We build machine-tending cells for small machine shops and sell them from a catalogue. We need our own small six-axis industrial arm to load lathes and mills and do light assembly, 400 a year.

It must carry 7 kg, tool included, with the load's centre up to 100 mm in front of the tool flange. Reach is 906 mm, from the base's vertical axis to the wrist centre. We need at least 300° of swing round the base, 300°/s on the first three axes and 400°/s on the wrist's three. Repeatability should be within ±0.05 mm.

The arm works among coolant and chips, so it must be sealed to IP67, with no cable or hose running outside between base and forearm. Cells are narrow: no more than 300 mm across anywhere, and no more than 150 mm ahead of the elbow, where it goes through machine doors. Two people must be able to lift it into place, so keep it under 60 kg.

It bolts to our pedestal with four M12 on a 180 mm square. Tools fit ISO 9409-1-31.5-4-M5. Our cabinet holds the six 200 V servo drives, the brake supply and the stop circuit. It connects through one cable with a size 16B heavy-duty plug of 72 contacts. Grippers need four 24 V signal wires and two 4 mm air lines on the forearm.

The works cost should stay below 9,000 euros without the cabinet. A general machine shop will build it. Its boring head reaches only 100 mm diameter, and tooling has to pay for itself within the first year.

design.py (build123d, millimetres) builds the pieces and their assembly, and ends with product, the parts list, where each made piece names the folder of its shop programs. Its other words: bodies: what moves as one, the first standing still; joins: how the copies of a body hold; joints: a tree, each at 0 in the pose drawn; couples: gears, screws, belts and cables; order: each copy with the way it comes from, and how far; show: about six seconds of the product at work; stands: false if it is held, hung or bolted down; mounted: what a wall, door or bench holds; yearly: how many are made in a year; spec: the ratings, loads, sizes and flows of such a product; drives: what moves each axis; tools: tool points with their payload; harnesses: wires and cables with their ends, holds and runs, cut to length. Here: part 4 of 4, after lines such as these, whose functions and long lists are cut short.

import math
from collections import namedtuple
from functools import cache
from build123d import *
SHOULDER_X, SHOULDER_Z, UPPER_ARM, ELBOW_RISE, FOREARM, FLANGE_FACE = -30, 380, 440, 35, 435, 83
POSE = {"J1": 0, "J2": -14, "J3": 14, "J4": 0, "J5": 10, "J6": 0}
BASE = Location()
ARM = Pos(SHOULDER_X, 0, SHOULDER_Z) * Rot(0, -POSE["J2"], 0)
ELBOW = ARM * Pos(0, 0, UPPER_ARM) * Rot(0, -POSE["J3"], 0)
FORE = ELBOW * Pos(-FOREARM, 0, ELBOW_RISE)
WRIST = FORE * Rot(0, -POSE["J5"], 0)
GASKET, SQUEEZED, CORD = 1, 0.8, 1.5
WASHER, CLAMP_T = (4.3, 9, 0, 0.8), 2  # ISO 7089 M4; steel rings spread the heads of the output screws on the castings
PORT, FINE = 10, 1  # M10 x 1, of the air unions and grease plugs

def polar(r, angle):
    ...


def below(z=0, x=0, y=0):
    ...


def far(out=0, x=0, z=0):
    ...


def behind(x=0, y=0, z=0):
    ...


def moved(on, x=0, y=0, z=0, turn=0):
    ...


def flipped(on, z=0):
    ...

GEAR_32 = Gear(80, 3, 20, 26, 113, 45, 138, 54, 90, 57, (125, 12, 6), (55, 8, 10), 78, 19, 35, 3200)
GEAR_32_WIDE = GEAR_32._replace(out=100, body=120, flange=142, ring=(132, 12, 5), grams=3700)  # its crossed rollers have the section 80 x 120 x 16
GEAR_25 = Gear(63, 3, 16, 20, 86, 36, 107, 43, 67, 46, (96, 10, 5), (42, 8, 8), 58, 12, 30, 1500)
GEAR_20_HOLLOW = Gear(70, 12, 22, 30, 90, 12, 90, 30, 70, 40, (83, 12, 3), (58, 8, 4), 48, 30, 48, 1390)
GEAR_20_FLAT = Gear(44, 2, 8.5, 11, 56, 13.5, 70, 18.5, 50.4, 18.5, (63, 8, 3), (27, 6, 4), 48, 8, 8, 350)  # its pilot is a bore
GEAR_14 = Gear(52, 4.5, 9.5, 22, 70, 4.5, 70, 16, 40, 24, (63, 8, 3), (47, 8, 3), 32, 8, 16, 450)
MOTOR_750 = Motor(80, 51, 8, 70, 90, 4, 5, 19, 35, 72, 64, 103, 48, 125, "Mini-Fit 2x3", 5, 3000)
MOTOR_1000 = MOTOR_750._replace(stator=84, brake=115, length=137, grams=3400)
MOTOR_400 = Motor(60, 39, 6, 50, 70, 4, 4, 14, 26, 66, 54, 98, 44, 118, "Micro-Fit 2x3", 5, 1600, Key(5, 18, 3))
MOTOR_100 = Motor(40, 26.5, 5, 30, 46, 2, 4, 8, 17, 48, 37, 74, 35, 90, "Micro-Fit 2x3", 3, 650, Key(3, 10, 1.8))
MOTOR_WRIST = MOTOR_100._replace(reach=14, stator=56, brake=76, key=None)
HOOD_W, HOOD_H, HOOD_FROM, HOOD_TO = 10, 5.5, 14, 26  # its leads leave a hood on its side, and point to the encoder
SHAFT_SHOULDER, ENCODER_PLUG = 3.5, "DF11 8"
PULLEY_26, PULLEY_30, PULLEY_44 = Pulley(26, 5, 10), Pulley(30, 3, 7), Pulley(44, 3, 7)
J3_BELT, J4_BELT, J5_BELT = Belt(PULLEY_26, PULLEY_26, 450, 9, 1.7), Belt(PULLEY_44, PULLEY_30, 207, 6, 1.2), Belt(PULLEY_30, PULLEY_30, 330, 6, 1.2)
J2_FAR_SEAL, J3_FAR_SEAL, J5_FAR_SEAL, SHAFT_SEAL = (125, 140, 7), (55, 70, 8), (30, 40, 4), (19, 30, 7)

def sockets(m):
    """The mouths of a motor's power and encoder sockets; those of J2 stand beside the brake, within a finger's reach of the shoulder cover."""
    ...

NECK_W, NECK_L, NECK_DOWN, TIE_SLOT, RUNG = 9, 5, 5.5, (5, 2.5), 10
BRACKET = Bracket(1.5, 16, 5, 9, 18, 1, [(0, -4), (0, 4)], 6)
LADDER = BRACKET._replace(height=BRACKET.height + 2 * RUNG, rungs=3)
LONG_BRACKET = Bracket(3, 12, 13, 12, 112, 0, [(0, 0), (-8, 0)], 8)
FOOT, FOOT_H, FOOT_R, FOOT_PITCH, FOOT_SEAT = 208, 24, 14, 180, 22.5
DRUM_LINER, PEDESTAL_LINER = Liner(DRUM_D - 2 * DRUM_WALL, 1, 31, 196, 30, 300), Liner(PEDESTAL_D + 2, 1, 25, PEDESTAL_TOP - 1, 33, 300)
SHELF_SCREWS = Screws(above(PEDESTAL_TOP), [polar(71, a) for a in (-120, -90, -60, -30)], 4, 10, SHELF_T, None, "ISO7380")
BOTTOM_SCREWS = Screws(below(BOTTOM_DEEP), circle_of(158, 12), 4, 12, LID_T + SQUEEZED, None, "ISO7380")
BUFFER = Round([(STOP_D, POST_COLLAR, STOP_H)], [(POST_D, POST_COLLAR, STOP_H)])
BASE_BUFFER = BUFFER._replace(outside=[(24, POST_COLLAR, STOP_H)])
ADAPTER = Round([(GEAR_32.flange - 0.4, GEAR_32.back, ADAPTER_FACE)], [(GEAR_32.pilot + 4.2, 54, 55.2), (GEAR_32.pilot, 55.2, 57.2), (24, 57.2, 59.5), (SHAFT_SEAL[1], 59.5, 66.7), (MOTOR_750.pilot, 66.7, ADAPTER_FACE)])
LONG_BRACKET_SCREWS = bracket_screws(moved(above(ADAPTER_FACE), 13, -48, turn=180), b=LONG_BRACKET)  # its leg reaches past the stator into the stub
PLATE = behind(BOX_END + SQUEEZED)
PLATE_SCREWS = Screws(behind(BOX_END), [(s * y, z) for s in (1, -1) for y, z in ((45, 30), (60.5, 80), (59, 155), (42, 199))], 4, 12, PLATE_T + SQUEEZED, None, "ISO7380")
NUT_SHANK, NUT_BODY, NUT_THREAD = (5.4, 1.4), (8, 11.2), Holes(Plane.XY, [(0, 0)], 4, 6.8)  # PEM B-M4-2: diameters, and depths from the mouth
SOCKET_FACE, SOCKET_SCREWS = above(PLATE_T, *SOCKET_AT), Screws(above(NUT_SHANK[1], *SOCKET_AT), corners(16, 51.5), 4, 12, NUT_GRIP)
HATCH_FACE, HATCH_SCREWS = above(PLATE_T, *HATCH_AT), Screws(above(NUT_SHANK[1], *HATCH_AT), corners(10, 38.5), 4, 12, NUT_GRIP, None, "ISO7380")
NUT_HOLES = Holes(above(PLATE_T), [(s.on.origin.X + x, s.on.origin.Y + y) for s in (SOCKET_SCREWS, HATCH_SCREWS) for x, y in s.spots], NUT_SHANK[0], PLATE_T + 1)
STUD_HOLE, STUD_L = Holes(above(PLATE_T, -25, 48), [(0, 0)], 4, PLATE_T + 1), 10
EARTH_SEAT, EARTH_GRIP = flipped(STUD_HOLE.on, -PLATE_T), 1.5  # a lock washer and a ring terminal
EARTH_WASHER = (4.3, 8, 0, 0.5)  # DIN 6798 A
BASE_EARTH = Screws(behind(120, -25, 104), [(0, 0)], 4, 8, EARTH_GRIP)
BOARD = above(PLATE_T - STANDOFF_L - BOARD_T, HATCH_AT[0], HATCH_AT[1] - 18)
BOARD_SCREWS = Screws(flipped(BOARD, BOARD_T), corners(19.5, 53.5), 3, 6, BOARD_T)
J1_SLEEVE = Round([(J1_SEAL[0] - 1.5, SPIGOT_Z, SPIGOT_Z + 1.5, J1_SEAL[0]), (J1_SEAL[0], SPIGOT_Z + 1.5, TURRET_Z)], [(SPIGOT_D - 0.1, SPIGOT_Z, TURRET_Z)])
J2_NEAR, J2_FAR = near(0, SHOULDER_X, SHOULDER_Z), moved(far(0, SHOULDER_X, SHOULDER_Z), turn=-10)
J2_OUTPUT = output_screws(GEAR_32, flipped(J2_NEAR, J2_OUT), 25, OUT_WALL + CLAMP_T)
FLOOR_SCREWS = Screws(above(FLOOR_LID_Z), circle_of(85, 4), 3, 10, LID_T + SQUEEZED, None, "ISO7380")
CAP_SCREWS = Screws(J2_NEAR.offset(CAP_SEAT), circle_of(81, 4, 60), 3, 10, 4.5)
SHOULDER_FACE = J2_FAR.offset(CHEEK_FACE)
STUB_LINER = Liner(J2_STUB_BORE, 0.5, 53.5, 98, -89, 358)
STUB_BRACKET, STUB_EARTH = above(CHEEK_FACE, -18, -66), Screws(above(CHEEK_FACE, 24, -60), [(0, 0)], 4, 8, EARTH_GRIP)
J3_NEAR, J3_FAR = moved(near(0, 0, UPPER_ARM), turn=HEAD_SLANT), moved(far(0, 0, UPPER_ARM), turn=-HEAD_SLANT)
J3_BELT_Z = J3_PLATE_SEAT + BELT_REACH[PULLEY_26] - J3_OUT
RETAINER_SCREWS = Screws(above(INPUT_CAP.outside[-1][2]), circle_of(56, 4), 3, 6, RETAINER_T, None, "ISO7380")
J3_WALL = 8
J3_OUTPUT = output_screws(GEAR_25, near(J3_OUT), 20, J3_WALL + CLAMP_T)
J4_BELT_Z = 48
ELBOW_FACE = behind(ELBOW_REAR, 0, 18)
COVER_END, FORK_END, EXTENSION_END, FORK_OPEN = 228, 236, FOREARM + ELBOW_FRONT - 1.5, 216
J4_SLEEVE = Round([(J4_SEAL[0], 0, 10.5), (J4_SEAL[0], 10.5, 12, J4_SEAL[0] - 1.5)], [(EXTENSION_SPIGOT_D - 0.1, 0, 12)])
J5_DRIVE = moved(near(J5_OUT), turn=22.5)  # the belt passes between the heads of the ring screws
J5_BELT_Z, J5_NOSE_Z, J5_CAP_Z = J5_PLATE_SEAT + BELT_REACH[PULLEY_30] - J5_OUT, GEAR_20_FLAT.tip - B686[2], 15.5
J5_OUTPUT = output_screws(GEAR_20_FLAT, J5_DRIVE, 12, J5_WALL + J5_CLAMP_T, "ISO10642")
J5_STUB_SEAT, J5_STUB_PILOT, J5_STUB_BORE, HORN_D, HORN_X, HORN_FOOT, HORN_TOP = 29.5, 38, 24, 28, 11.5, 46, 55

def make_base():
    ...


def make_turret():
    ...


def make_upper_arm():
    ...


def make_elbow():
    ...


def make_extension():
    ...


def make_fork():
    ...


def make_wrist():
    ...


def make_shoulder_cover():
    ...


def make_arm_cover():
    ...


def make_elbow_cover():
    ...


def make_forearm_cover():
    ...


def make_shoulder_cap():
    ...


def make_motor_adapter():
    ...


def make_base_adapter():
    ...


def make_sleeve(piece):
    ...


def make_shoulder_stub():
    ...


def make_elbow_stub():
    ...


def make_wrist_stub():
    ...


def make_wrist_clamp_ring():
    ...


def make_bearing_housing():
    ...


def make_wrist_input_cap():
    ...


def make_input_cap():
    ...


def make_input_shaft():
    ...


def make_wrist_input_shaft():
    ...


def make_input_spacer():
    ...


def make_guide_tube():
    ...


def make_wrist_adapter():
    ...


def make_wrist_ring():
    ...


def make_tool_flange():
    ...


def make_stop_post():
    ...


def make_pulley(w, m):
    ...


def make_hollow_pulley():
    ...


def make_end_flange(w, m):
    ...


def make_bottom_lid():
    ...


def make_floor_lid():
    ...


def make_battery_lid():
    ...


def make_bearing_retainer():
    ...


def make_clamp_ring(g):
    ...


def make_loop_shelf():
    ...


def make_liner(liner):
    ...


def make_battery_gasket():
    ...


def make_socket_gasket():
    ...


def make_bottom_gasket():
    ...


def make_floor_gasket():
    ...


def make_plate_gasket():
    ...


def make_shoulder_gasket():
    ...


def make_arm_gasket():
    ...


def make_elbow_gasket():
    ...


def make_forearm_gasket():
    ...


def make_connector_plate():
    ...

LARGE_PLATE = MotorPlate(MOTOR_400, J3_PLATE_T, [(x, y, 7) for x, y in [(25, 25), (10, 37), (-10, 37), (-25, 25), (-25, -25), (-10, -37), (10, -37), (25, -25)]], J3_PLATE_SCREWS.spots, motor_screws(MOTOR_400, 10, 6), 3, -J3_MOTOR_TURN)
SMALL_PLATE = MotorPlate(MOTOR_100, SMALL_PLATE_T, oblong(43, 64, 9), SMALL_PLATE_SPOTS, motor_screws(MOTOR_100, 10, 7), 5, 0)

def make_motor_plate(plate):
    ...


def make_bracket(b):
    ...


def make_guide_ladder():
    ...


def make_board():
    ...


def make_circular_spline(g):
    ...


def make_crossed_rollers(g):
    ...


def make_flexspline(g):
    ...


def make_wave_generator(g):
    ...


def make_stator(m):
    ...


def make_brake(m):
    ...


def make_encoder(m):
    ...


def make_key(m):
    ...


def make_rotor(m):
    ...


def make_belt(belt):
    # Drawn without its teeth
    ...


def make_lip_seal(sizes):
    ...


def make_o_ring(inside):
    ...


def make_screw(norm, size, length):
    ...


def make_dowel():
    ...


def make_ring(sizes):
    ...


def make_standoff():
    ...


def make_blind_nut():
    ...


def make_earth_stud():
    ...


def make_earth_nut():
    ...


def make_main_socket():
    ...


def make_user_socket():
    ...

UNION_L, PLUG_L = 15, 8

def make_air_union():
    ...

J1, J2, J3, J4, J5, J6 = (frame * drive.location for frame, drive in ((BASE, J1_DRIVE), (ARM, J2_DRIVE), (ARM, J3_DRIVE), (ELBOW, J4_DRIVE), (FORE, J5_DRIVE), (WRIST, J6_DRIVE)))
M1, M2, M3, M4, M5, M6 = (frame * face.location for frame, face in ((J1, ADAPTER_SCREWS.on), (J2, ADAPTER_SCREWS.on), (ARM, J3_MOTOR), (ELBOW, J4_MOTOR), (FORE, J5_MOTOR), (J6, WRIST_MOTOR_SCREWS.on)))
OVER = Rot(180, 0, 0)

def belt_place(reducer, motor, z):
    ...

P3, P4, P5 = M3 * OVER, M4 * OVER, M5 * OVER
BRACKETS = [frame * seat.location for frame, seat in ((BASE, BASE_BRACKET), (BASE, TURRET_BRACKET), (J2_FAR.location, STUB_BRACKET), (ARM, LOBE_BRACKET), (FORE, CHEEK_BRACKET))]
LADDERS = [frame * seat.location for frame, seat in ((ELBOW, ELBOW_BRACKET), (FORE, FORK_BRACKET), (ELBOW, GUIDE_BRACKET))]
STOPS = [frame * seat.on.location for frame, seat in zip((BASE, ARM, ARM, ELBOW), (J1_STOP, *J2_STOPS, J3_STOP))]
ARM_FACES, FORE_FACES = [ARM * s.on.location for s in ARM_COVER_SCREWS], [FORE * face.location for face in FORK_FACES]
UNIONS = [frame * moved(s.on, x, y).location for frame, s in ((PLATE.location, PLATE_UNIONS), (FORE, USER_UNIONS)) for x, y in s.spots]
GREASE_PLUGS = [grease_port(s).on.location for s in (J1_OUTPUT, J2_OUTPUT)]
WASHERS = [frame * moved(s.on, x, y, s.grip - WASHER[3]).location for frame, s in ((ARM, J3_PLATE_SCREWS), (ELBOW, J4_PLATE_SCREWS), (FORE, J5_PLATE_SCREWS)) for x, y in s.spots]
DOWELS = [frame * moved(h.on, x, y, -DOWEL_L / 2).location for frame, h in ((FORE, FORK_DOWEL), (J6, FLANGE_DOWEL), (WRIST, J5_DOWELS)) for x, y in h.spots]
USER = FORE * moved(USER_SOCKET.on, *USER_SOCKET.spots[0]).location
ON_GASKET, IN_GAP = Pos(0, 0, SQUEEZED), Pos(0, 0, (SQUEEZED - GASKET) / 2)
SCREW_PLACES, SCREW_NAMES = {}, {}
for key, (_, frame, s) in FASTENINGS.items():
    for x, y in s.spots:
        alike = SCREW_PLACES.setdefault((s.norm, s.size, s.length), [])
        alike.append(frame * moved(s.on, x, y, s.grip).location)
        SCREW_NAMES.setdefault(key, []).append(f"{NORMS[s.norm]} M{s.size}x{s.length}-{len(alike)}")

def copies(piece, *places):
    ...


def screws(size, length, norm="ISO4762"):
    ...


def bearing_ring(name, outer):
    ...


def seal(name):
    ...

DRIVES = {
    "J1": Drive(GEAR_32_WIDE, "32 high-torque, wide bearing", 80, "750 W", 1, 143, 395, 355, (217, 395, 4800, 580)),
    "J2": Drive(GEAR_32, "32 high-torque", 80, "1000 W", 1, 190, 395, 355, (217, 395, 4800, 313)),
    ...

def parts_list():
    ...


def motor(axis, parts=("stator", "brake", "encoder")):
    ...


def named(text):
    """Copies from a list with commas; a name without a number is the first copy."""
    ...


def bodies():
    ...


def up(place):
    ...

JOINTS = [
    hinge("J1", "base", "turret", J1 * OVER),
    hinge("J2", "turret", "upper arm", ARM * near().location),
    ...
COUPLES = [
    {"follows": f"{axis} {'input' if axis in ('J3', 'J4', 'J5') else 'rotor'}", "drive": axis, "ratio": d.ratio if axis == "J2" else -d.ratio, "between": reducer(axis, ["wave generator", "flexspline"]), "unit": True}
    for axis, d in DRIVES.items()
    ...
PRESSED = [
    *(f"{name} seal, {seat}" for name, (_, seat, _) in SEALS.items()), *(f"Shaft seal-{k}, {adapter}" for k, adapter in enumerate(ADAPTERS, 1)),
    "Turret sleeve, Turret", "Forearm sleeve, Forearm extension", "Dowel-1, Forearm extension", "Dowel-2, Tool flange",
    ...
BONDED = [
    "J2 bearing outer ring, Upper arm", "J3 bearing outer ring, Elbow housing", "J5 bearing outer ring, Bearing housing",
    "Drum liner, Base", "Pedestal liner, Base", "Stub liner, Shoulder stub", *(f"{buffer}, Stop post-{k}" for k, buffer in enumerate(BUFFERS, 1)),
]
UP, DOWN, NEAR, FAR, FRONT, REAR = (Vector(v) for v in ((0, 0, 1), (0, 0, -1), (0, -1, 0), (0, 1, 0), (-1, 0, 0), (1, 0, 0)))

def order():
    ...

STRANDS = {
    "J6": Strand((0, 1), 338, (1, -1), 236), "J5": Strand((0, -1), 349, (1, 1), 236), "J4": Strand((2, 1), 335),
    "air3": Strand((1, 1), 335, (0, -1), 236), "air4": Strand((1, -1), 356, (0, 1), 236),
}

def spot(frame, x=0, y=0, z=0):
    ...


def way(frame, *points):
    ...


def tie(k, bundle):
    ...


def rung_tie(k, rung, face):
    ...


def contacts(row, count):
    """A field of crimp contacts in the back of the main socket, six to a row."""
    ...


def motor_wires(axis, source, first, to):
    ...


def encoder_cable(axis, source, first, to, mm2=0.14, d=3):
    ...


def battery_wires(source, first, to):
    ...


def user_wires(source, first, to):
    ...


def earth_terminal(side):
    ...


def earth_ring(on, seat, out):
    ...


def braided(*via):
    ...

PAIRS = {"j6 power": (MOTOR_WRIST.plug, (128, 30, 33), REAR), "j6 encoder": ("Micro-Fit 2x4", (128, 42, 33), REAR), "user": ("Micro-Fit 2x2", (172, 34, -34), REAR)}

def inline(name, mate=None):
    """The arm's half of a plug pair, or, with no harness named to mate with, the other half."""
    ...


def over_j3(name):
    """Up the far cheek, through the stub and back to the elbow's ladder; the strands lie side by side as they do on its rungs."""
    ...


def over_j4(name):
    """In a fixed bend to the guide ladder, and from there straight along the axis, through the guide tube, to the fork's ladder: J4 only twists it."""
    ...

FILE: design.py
def arm_harness():
    ends = {
        "power": contacts(0, 36),
        "signal": contacts(6, 35),
        "earth": earth_terminal(-1),
        "stud": earth_ring("Earth stud-1", PLATE.location * EARTH_SEAT.location, FAR),
        "bond": earth_ring(SCREW_NAMES["turret earth"][0], J2_FAR.location * STUB_EARTH.on.location, -J2_FAR.y_dir),
        "battery": {"board": "Battery board-1", "ref": "J1"},
        "j6 power": inline("j6 power", "Wrist"), "j6 encoder": inline("j6 encoder", "Wrist"), "user": inline("user", "User"),
        **{f"air{k + 1}": {"on": f"Air union-{k + 1}", "by": "fitting", "at": spot(at, z=-UNION_L), "out": -up(at)} for k, at in enumerate(UNIONS)},
    }
    for axis, m, at in zip(DRIVES, (MOTOR_750, MOTOR_1000, MOTOR_400, MOTOR_100, MOTOR_100), (M1, M2, M3, M4, M5)):
        for end, plug, mouth in zip("me", (m.plug, ENCODER_PLUG), sockets(m)):
            face = Plane(at * mouth.location)
            ends[end + axis[1]] = {"on": motor(axis)[0], "by": plug, "at": face.origin, "out": face.z_dir, "row": face.y_dir}
    for end in ("m5", "e5", *PAIRS):
        ends[end]["fitted_in_place"] = True
    wires = [["PE", "earth.1", "stud.1", "1.5 mm2 green-yellow flex"], ["PE", "signal.35", "bond.1", "AWG20 green-yellow PTFE flex 600 V"], *user_wires("signal", 30, "user")]
    cables = [{"kind": "PA12 hose 4x2.5", "d": 4, "from": f"air{k}", "to": f"air{k + 2}"} for k in (1, 2)]
    for k, axis in enumerate(DRIVES):
        power, encoder = ("j6 power", "j6 encoder") if axis == "J6" else ("m" + axis[1], "e" + axis[1])
        wires += motor_wires(axis, "power", 6 * k, power) + battery_wires("battery", 2 * k, encoder)
        cables.append(encoder_cable(axis, "signal", 5 * k, encoder))
    long = J2 * LONG_BRACKET_SCREWS.on.location
    holds = {
        "box": {"at": [138, 0, 75], "along": UP},
        "pedestal": {"at": [50, 8, 62], "along": UP},
        "base": tie(1, 14), "turret": tie(2, 14), "cheek": tie(3, 14),
        "barrel": {"tie": "Long cable bracket-1", "at": spot(long, LONG_BRACKET.leg - 7, -2.5, LONG_BRACKET.height - NECK_DOWN), "along": FAR},
        "brake": {"at": spot(M2, *polar(MOTOR_1000.brake_d / 2 + 3, -48), MOTOR_1000.brake - 9), "along": FAR},
        "waist": {"at": spot(ARM, 20, 40, 190), "along": up(ARM)},
        "lobe": tie(4, 13),
        **{f"elbow {name}": rung_tie(1, *s.elbow) for name, s in STRANDS.items()},
        **{f"guide {name}": rung_tie(3, *s.elbow) for name, s in STRANDS.items() if s.fork},
        **{f"fork {name}": rung_tie(2, *s.fork) for name, s in STRANDS.items() if s.fork},
    }
    shoulder = J2_FAR.location
    runs = [
        ["power", 50, [146, 22, 90], "box"], ["signal", 75, [142, 15, 118], "box"], ["battery", 38, "box"], ["earth", 34, "box"], ["stud", 52, "box"],
        ["air1", 125, [138, 8, 160], "box"], ["air2", 130, [138, 26, 160], "box"],
        ["box", 122, [118, 18, 46], [75, 24, 46], "pedestal"], ["pedestal", 30, "m1"], ["pedestal", 41, "e1"],
        braided("box", 80, [117, -2, 44], "base"),
        braided("base", 465, *([*polar(91, a), z] for a, z in ((25, 69), (60, 70), (100, 76), (126, 102), (134, 134), (124, 168), (95, 190), (60, 196), (25, 198))), "turret"),
        braided("turret", 305, [86, -22, 203], [80, -32, 217], [82, -15, 229], [80, 25, 229], [52, 62, 228], [12, 80, 236], [-10, 92, 264], [-15, 110, 292], "cheek"),
        ["cheek", 95, *way(shoulder, (4, -98, 110), (22, -100, 106)), "bond"],
        braided("cheek", 136, *way(shoulder, (0, -10, 114), (-18, 30, 108)), "barrel"),
        ["barrel", 148, *way(ARM, (8, 46, 48), (16, 22, 52), (42, 16, 46), (51, 36, 33), (36, 58, 27)), "brake"],
        ["brake", 48, *way(ARM, (30, 88, 17)), "m2"], ["brake", 62, *way(ARM, (31, 90, 9)), "e2"],
        {"via": ["barrel", 184, *way(ARM, (8, 48, 49), (10, 28, 62), (16, 20, 87), (22, 30, 135)), "waist"], "cover": "sleeve"},
        ["waist", 125, *way(ARM, (24, 32, 232)), "m3"], ["waist", 125, *way(ARM, (20, 30, 232)), "e3"],
        braided("waist", 74, "lobe"), *map(over_j3, STRANDS),
        ["elbow J4", 90, *way(ELBOW, (36, -22, 32), (28, -8, 16)), "m4"], ["elbow J4", 100, *way(ELBOW, (38, -22, 34), (40, -16, 16), (24, -3, 12)), "e4"],
        *(over_j4(name) for name, s in STRANDS.items() if s.fork),
        ["fork J5", 70, "user"], ["fork air3", 69, "air3"], ["fork air4", 62, "air4"],
        ["fork J5", 80, *way(FORE, (178, 8, 4), (160, 18, 5)), "m5"], ["fork J5", 77, *way(FORE, (178, 5, 1), (161, 14, -3), (149, 9, -5)), "e5"],
        ["fork J6", 90, *way(FORE, (165, 16, 18)), "j6 power"], ["fork J6", 98, *way(FORE, (165, 24, 18)), "j6 encoder"],
    ]
    return {"name": "Arm", "after": "Plate gasket-1", "ends": ends, "holds": holds, "runs": runs, "wires": wires, "cables": cables}


def wrist_harness():
    """The J6 motor's own leads: drawn out through the wrist's stub as the motor goes in, tied to its horn, wound round it like a clock spring under the cover, and tied to the fork."""
    y, inner = HORN_TOP - 3.5, HORN_D / 2 + 3
    ends = {"m6": {"on": motor("J6")[0], "by": "lead", "at": spot(M6, (MOTOR_WRIST.side + HOOD_H) / 2, 0, HOOD_TO), "out": up(M6), "row": up(WRIST), "pitch": 0.4}}
    holds = {"horn": {"tie": "Wrist stub-1", "at": spot(WRIST, -inner, y), "along": up(WRIST)}, "nose": tie(5, 6)}
    coil = [(x, y, z) for x, z in (polar(inner + 1.2 * k, 180 - 45 * k) for k in range(1, 11))]
    runs = [
        ["m6", 80, *way(WRIST, (0, 30, 6), (7, 44, 2), (3, 51, -10), (-9, 52, -13)), "horn"], braided("horn", 227, *way(WRIST, *coil), "nose"),
        ["nose", 85, *way(FORE, (80, 52, 24)), "j6 power"], ["nose", 80, *way(FORE, (80, 53, 22)), "j6 encoder"],
    ]
    return {
        "name": "Wrist", "after": "@J6 motor", "ends": ends | {name: inline(name) for name in ("j6 power", "j6 encoder")}, "holds": holds, "runs": runs,
        "wires": motor_wires("J6", "m6", 0, "j6 power") + battery_wires("m6", 11, "j6 encoder"), "cables": [encoder_cable("J6", "m6", 6, "j6 encoder", 0.05, 2.2)],
    }


def user_harness():
    ends = {"user": inline("user"), "socket": {"on": "User socket-1", "by": "solder", "at": spot(USER, z=-14), "out": DOWN, "row": FAR, "pitch": 2}}
    return {"name": "User", "after": "@tool flange", "ends": ends, "runs": [["socket", 105, "user"]], "wires": user_wires("user", 0, "socket")}


def earth_harness():
    ends = {"socket": earth_terminal(1), "base": earth_ring(SCREW_NAMES["base earth"][0], BASE_EARTH.on.location, UP)}
    return {"name": "Earth", "after": "Plate gasket-1", "ends": ends, "runs": [["socket", 125, [135, -8, 172], "base"]], "wires": [["PE", "socket.1", "base.1", "1.5 mm2 green-yellow flex"]]}


# ================================================================ the robot at work
def pose(seconds, *angles):
    return {"move": {axis: angle - POSE[axis] for axis, angle in zip(POSE, angles)}, "seconds": seconds}


SHOW = [
    pose(1.1, 50, 28, 12, 0, 50, 50), pose(0.6, 50, 50, 16, 0, 24, 50), pose(0.6, 50, 20, 0, 0, 70, 50),
    pose(1.6, -125, 0, 0, 90, -60, -180), pose(0.7, -125, 30, -30, 90, -75, 180), pose(1.5, *POSE.values()),
]

if __name__ == "__main__":
    assembly = Compound(children=[
        BASE * make_base(),  # Base-1
        BASE * make_turret(),  # Turret-1
        ARM * make_upper_arm(),  # Upper arm-1
        ELBOW * make_elbow(),  # Elbow housing-1
        FORE * make_extension(),  # Forearm extension-1
        FORE * make_fork(),  # Forearm fork-1
        WRIST * make_wrist(),  # Wrist body-1
        CAP_SCREWS.on.location * make_shoulder_cap(),  # Shoulder cap-1
        SHOULDER_FACE.location * ON_GASKET * make_shoulder_cover(),  # Shoulder cover-1
        *copies(make_arm_cover(), *(face * ON_GASKET for face in ARM_FACES)),  # Arm cover
        ELBOW * ELBOW_FACE.location * ON_GASKET * make_elbow_cover(),  # Elbow cover-1
        *copies(make_forearm_cover(), *(face * ON_GASKET for face in FORE_FACES)),  # Forearm cover
        BOTTOM_SCREWS.on.location * ON_GASKET * make_bottom_lid(),  # Bottom lid-1
        FLOOR_SCREWS.on.location * ON_GASKET * make_floor_lid(),  # Floor lid-1
        PLATE.location * make_connector_plate(),  # Connector plate-1
        PLATE.location * HATCH_FACE.location * ON_GASKET * make_battery_lid(),  # Battery lid-1
        PLATE.location * HATCH_FACE.location * IN_GAP * make_battery_gasket(),  # Battery gasket-1
        PLATE.location * SOCKET_FACE.location * IN_GAP * make_socket_gasket(),  # Socket gasket-1
        SHOULDER_FACE.location * IN_GAP * make_shoulder_gasket(),  # Shoulder gasket-1
        *copies(make_arm_gasket(), *(face * IN_GAP for face in ARM_FACES)),  # Arm gasket
        ELBOW * ELBOW_FACE.location * IN_GAP * make_elbow_gasket(),  # Elbow gasket-1
        *copies(make_forearm_gasket(), *(face * IN_GAP for face in FORE_FACES)),  # Forearm gasket
        BOTTOM_SCREWS.on.location * IN_GAP * make_bottom_gasket(),  # Bottom gasket-1
        FLOOR_SCREWS.on.location * IN_GAP * make_floor_gasket(),  # Floor gasket-1
        PLATE_SCREWS.on.location * IN_GAP * make_plate_gasket(),  # Plate gasket-1
        J1 * make_base_adapter(),  # Base adapter-1
        J2 * make_motor_adapter(),  # Motor adapter-1
        BASE * make_sleeve(J1_SLEEVE),  # Turret sleeve-1
        FORE * behind(EXTENSION_END).location * make_sleeve(J4_SLEEVE),  # Forearm sleeve-1
        *copies(make_clamp_ring(GEAR_32), *GREASE_PLUGS),  # Large clamp ring
        ELBOW * J3_OUTPUT.on.offset(J3_WALL).location * make_clamp_ring(GEAR_25),  # Small clamp ring-1
        BASE * make_liner(DRUM_LINER),  # Drum liner-1
        BASE * make_liner(PEDESTAL_LINER),  # Pedestal liner-1
        J2_FAR.location * make_liner(STUB_LINER),  # Stub liner-1
        SHELF_SCREWS.on.location * make_loop_shelf(),  # Loop shelf-1
        J2_FAR.location * make_shoulder_stub(),  # Shoulder stub-1
        ARM * J3_FAR.location * make_elbow_stub(),  # Elbow stub-1
        WRIST * far().location * make_wrist_stub(),  # Wrist stub-1
        WRIST * J5_OUTPUT.on.location * make_wrist_clamp_ring(),  # Wrist clamp ring-1
        FORE * far().location * make_bearing_housing(),  # Bearing housing-1
        J5 * make_wrist_input_cap(),  # Wrist input cap-1
        J5 * make_wrist_input_shaft(),  # Wrist input shaft-1
        J3 * make_input_cap(),  # Input cap-1
        J3 * make_input_shaft(),  # Input shaft-1
        J3 * make_input_spacer(),  # Input spacer-1
        J3 * RETAINER_SCREWS.on.location * make_bearing_retainer(),  # Bearing retainer-1
        J4 * make_guide_tube(),  # Guide tube-1
        J6 * make_wrist_adapter(),  # Wrist adapter-1
        J6 * make_wrist_ring(),  # Wrist ring-1
        J6 * make_tool_flange(),  # Tool flange-1
        *copies(make_stop_post(), *STOPS),  # Stop post
        STOPS[0] * make_sleeve(BASE_BUFFER),  # Base buffer-1
        *copies(make_sleeve(BUFFER), *STOPS[1:]),  # Stop buffer
        P3 * make_pulley(PULLEY_26, MOTOR_400),  # Pulley 26-1
        *copies(make_pulley(PULLEY_30, MOTOR_100), P4, P5),  # Pulley 30
        J4 * make_hollow_pulley(),  # Pulley 44-1
        P3 * make_end_flange(PULLEY_26, MOTOR_400),  # Large end flange-1
        *copies(make_end_flange(PULLEY_30, MOTOR_100), P4, P5),  # Small end flange
        M3 * make_motor_plate(LARGE_PLATE),  # Large motor plate-1
        *copies(make_motor_plate(SMALL_PLATE), M4, M5),  # Small motor plate
        *copies(make_bracket(BRACKET), *BRACKETS),  # Cable bracket
        *copies(make_bracket(LADDER), *LADDERS[:2]),  # Cable ladder
        LADDERS[2] * make_guide_ladder(),  # Guide ladder-1
        J2 * LONG_BRACKET_SCREWS.on.location * make_bracket(LONG_BRACKET),  # Long cable bracket-1
        PLATE.location * BOARD.location * make_board(),  # Battery board-1
        J1 * make_circular_spline(GEAR_32_WIDE),  # J1 circular spline-1
        J1 * make_crossed_rollers(GEAR_32_WIDE),  # J1 crossed rollers-1
        J1 * make_flexspline(GEAR_32_WIDE),  # J1 flexspline-1
        J1 * make_wave_generator(GEAR_32_WIDE),  # J1 wave generator-1
        J2 * make_circular_spline(GEAR_32),  # J2 circular spline-1
        J2 * make_crossed_rollers(GEAR_32),  # J2 crossed rollers-1
        J2_OUTPUT.on.location * OVER * make_flexspline(GEAR_32),  # J2 flexspline-1
        J2 * make_wave_generator(GEAR_32),  # J2 wave generator-1
        J3 * make_circular_spline(GEAR_25),  # J3 circular spline-1
        J3 * make_crossed_rollers(GEAR_25),  # J3 crossed rollers-1
        ELBOW * J3_OUTPUT.on.location * OVER * make_flexspline(GEAR_25),  # J3 flexspline-1
        J3 * make_wave_generator(GEAR_25),  # J3 wave generator-1
        J4 * make_circular_spline(GEAR_20_HOLLOW),  # J4 circular spline-1
        J4 * make_crossed_rollers(GEAR_20_HOLLOW),  # J4 crossed rollers-1
        J4 * make_flexspline(GEAR_20_HOLLOW),  # J4 flexspline-1
        J4 * make_wave_generator(GEAR_20_HOLLOW),  # J4 wave generator-1
        J5 * make_circular_spline(GEAR_20_FLAT),  # J5 circular spline-1
        J5 * make_crossed_rollers(GEAR_20_FLAT),  # J5 crossed rollers-1
        WRIST * J5_DRIVE.location * make_flexspline(GEAR_20_FLAT),  # J5 flexspline-1
        J5 * make_wave_generator(GEAR_20_FLAT),  # J5 wave generator-1
        J6 * make_circular_spline(GEAR_14),  # J6 circular spline-1
        J6 * make_crossed_rollers(GEAR_14),  # J6 crossed rollers-1
        J6 * make_flexspline(GEAR_14),  # J6 flexspline-1
        J6 * make_wave_generator(GEAR_14),  # J6 wave generator-1
        *copies(make_stator(MOTOR_750), M1),  # 750 W stator
        *copies(make_brake(MOTOR_750), M1),  # 750 W brake
        *copies(make_encoder(MOTOR_750), M1),  # 750 W encoder
        *copies(make_rotor(MOTOR_750), M1),  # 750 W rotor
        *copies(make_stator(MOTOR_1000), M2),  # 1000 W stator
        *copies(make_brake(MOTOR_1000), M2),  # 1000 W brake
        *copies(make_encoder(MOTOR_1000), M2),  # 1000 W encoder
        *copies(make_rotor(MOTOR_1000), M2),  # 1000 W rotor
        *copies(make_stator(MOTOR_400), M3),  # 400 W stator
        *copies(make_brake(MOTOR_400), M3),  # 400 W brake
        *copies(make_encoder(MOTOR_400), M3),  # 400 W encoder
        *copies(make_rotor(MOTOR_400), M3),  # 400 W rotor
        *copies(make_stator(MOTOR_100), M4, M5),  # 100 W stator
        *copies(make_brake(MOTOR_100), M4, M5),  # 100 W brake
        *copies(make_encoder(MOTOR_100), M4, M5),  # 100 W encoder
        *copies(make_rotor(MOTOR_100), M4, M5),  # 100 W rotor
        *copies(make_stator(MOTOR_WRIST), M6),  # Wrist motor stator
        *copies(make_brake(MOTOR_WRIST), M6),  # Wrist motor brake
        *copies(make_encoder(MOTOR_WRIST), M6),  # Wrist motor encoder
        *copies(make_rotor(MOTOR_WRIST), M6),  # Wrist motor rotor
        M3 * make_key(MOTOR_400),  # Large key-1
        *copies(make_key(MOTOR_100), M4, M5),  # Small key
        belt_place(J3, M3, J3_BELT_Z) * make_belt(J3_BELT),  # J3 belt-1
        belt_place(J4, M4, J4_BELT_Z) * make_belt(J4_BELT),  # J4 belt-1
        belt_place(J5, M5, J5_BELT_Z) * make_belt(J5_BELT),  # J5 belt-1
        bearing_ring("J2", False),  # J2 bearing inner ring-1
        bearing_ring("J2", True),  # J2 bearing outer ring-1
        bearing_ring("J3", False),  # J3 bearing inner ring-1
        bearing_ring("J3", True),  # J3 bearing outer ring-1
        bearing_ring("J5", False),  # J5 bearing inner ring-1
        bearing_ring("J5", True),  # J5 bearing outer ring-1
        bearing_ring("Input", False),  # Input bearing inner ring-1
        bearing_ring("Input", True),  # Input bearing outer ring-1
        bearing_ring("Cap", False),  # Cap bearing inner ring-1
        bearing_ring("Cap", True),  # Cap bearing outer ring-1
        bearing_ring("Nose", False),  # Nose bearing inner ring-1
        bearing_ring("Nose", True),  # Nose bearing outer ring-1
        seal("J1 lip"),  # J1 lip seal-1
        seal("J2 lip"),  # J2 lip seal-1
        seal("J2 far"),  # J2 far seal-1
        seal("J3 lip"),  # J3 lip seal-1
        seal("J3 far"),  # J3 far seal-1
        seal("J4 lip"),  # J4 lip seal-1
        seal("J5 lip"),  # J5 lip seal-1
        seal("J5 far"),  # J5 far seal-1
        seal("J6 lip"),  # J6 lip seal-1
        *copies(make_lip_seal(SHAFT_SEAL), *(at * below(ADAPTER.inside[3][1] + SHAFT_SEAL[2]).location for at in (J1, J2))),  # Shaft seal
        *copies(make_o_ring(GEAR_32.pilot), *(at * Pos(0, 0, GEAR_32.back + 0.4 * CORD) for at in (J1, J2))),  # Adapter O-ring
        J3 * Pos(0, 0, GEAR_25.back + 0.4 * CORD) * make_o_ring(GEAR_25.pilot),  # Cap O-ring-1
        PLATE.location * SOCKET_FACE.location * ON_GASKET * make_main_socket(),  # Main socket-1
        *copies(make_ring(EARTH_WASHER), PLATE.location * EARTH_SEAT.location, J2_FAR.location * STUB_EARTH.on.location, BASE_EARTH.on.location),  # Earth lock washer
        *copies(make_ring(WASHER), *WASHERS),  # Washer
        PLATE.location * flipped(STUD_HOLE.on).location * make_earth_stud(),  # Earth stud-1
        PLATE.location * EARTH_SEAT.offset(EARTH_GRIP).location * make_earth_nut(),  # Earth nut-1
        *copies(make_blind_nut(), *(PLATE.location * Pos(x, y, NUT_SHANK[1]) for x, y in NUT_HOLES.spots)),  # Blind nut
        USER * make_user_socket(),  # User socket-1
        *copies(make_air_union(), *UNIONS),  # Air union
        *copies(make_screw("DIN906", PORT, PLUG_L), *GREASE_PLUGS),  # Grease plug
        *copies(make_standoff(), *(PLATE.location * moved(BOARD_SCREWS.on, x, y).location for x, y in BOARD_SCREWS.spots)),  # Standoff
        *copies(make_dowel(), *DOWELS),  # Dowel
        *screws(6, 6, "ISO4026"),  # Set screw M6x6
        *screws(3, 10, "ISO10642"),  # Countersunk screw M3x10
        *screws(4, 12, "ISO10642"),  # Countersunk screw M4x12
        *screws(5, 12, "ISO10642"),  # Countersunk screw M5x12
        *screws(2.5, 8),  # Cap screw M2.5x8
        *screws(3, 6),  # Cap screw M3x6
        *screws(3, 8),  # Cap screw M3x8
        *screws(3, 10),  # Cap screw M3x10
        *screws(3, 14),  # Cap screw M3x14
        *screws(3, 25),  # Cap screw M3x25
        *screws(4, 8),  # Cap screw M4x8
        *screws(4, 10),  # Cap screw M4x10
        *screws(4, 12),  # Cap screw M4x12
        *screws(4, 16),  # Cap screw M4x16
        *screws(4, 20),  # Cap screw M4x20
        *screws(4, 25),  # Cap screw M4x25
        *screws(5, 12),  # Cap screw M5x12
        *screws(5, 14),  # Cap screw M5x14
        *screws(5, 20),  # Cap screw M5x20
        *screws(5, 40),  # Cap screw M5x40
        *screws(6, 40),  # Cap screw M6x40
        *screws(8, 20),  # Cap screw M8x20
        *screws(10, 25),  # Cap screw M10x25
        *screws(3, 4, "ISO7380"),  # Button screw M3x4
        *screws(3, 6, "ISO7380"),  # Button screw M3x6
        *screws(3, 8, "ISO7380"),  # Button screw M3x8
        *screws(3, 10, "ISO7380"),  # Button screw M3x10
        *screws(4, 10, "ISO7380"),  # Button screw M4x10
        *screws(4, 12, "ISO7380"),  # Button screw M4x12
        *screws(6, 8, "ISO7380"),  # Button screw M6x8
    ])

product = {
    "name": "Six-axis industrial arm, 7 kg, 906 mm",
    "yearly": 400,
    "pieces": parts_list(),
    "bodies": bodies(),
    "joins": [[*named(pair), how] for pairs, how in ((PRESSED, "press"), (BONDED, "glue")) for pair in pairs],
    "joints": JOINTS,
    "couples": COUPLES,
    "drives": [{"joint": axis, "by": motor(axis, ["stator", "rotor"]), "rated": d.rated, "peak": d.peak, "speed": d.speed, "brake": True} for axis, d in DRIVES.items()],
    "tools": [{"on": "Tool flange-1", "at": (WRIST * Pos(-FLANGE_FACE, 0, 0)).position, "payload_kg": 7}],
    "harnesses": [arm_harness(), wrist_harness(), user_harness(), earth_harness()],
    "order": order(),
    "show": SHOW,
    "stands": False,
    "mounted": ["Base-1"],
    "spec": {"grams": 52000, "ip": 67, "mates": [["Tool flange-1", "PCD 31.5"], ["Base-1", f"holes {FOOT_PITCH}"]]},
}
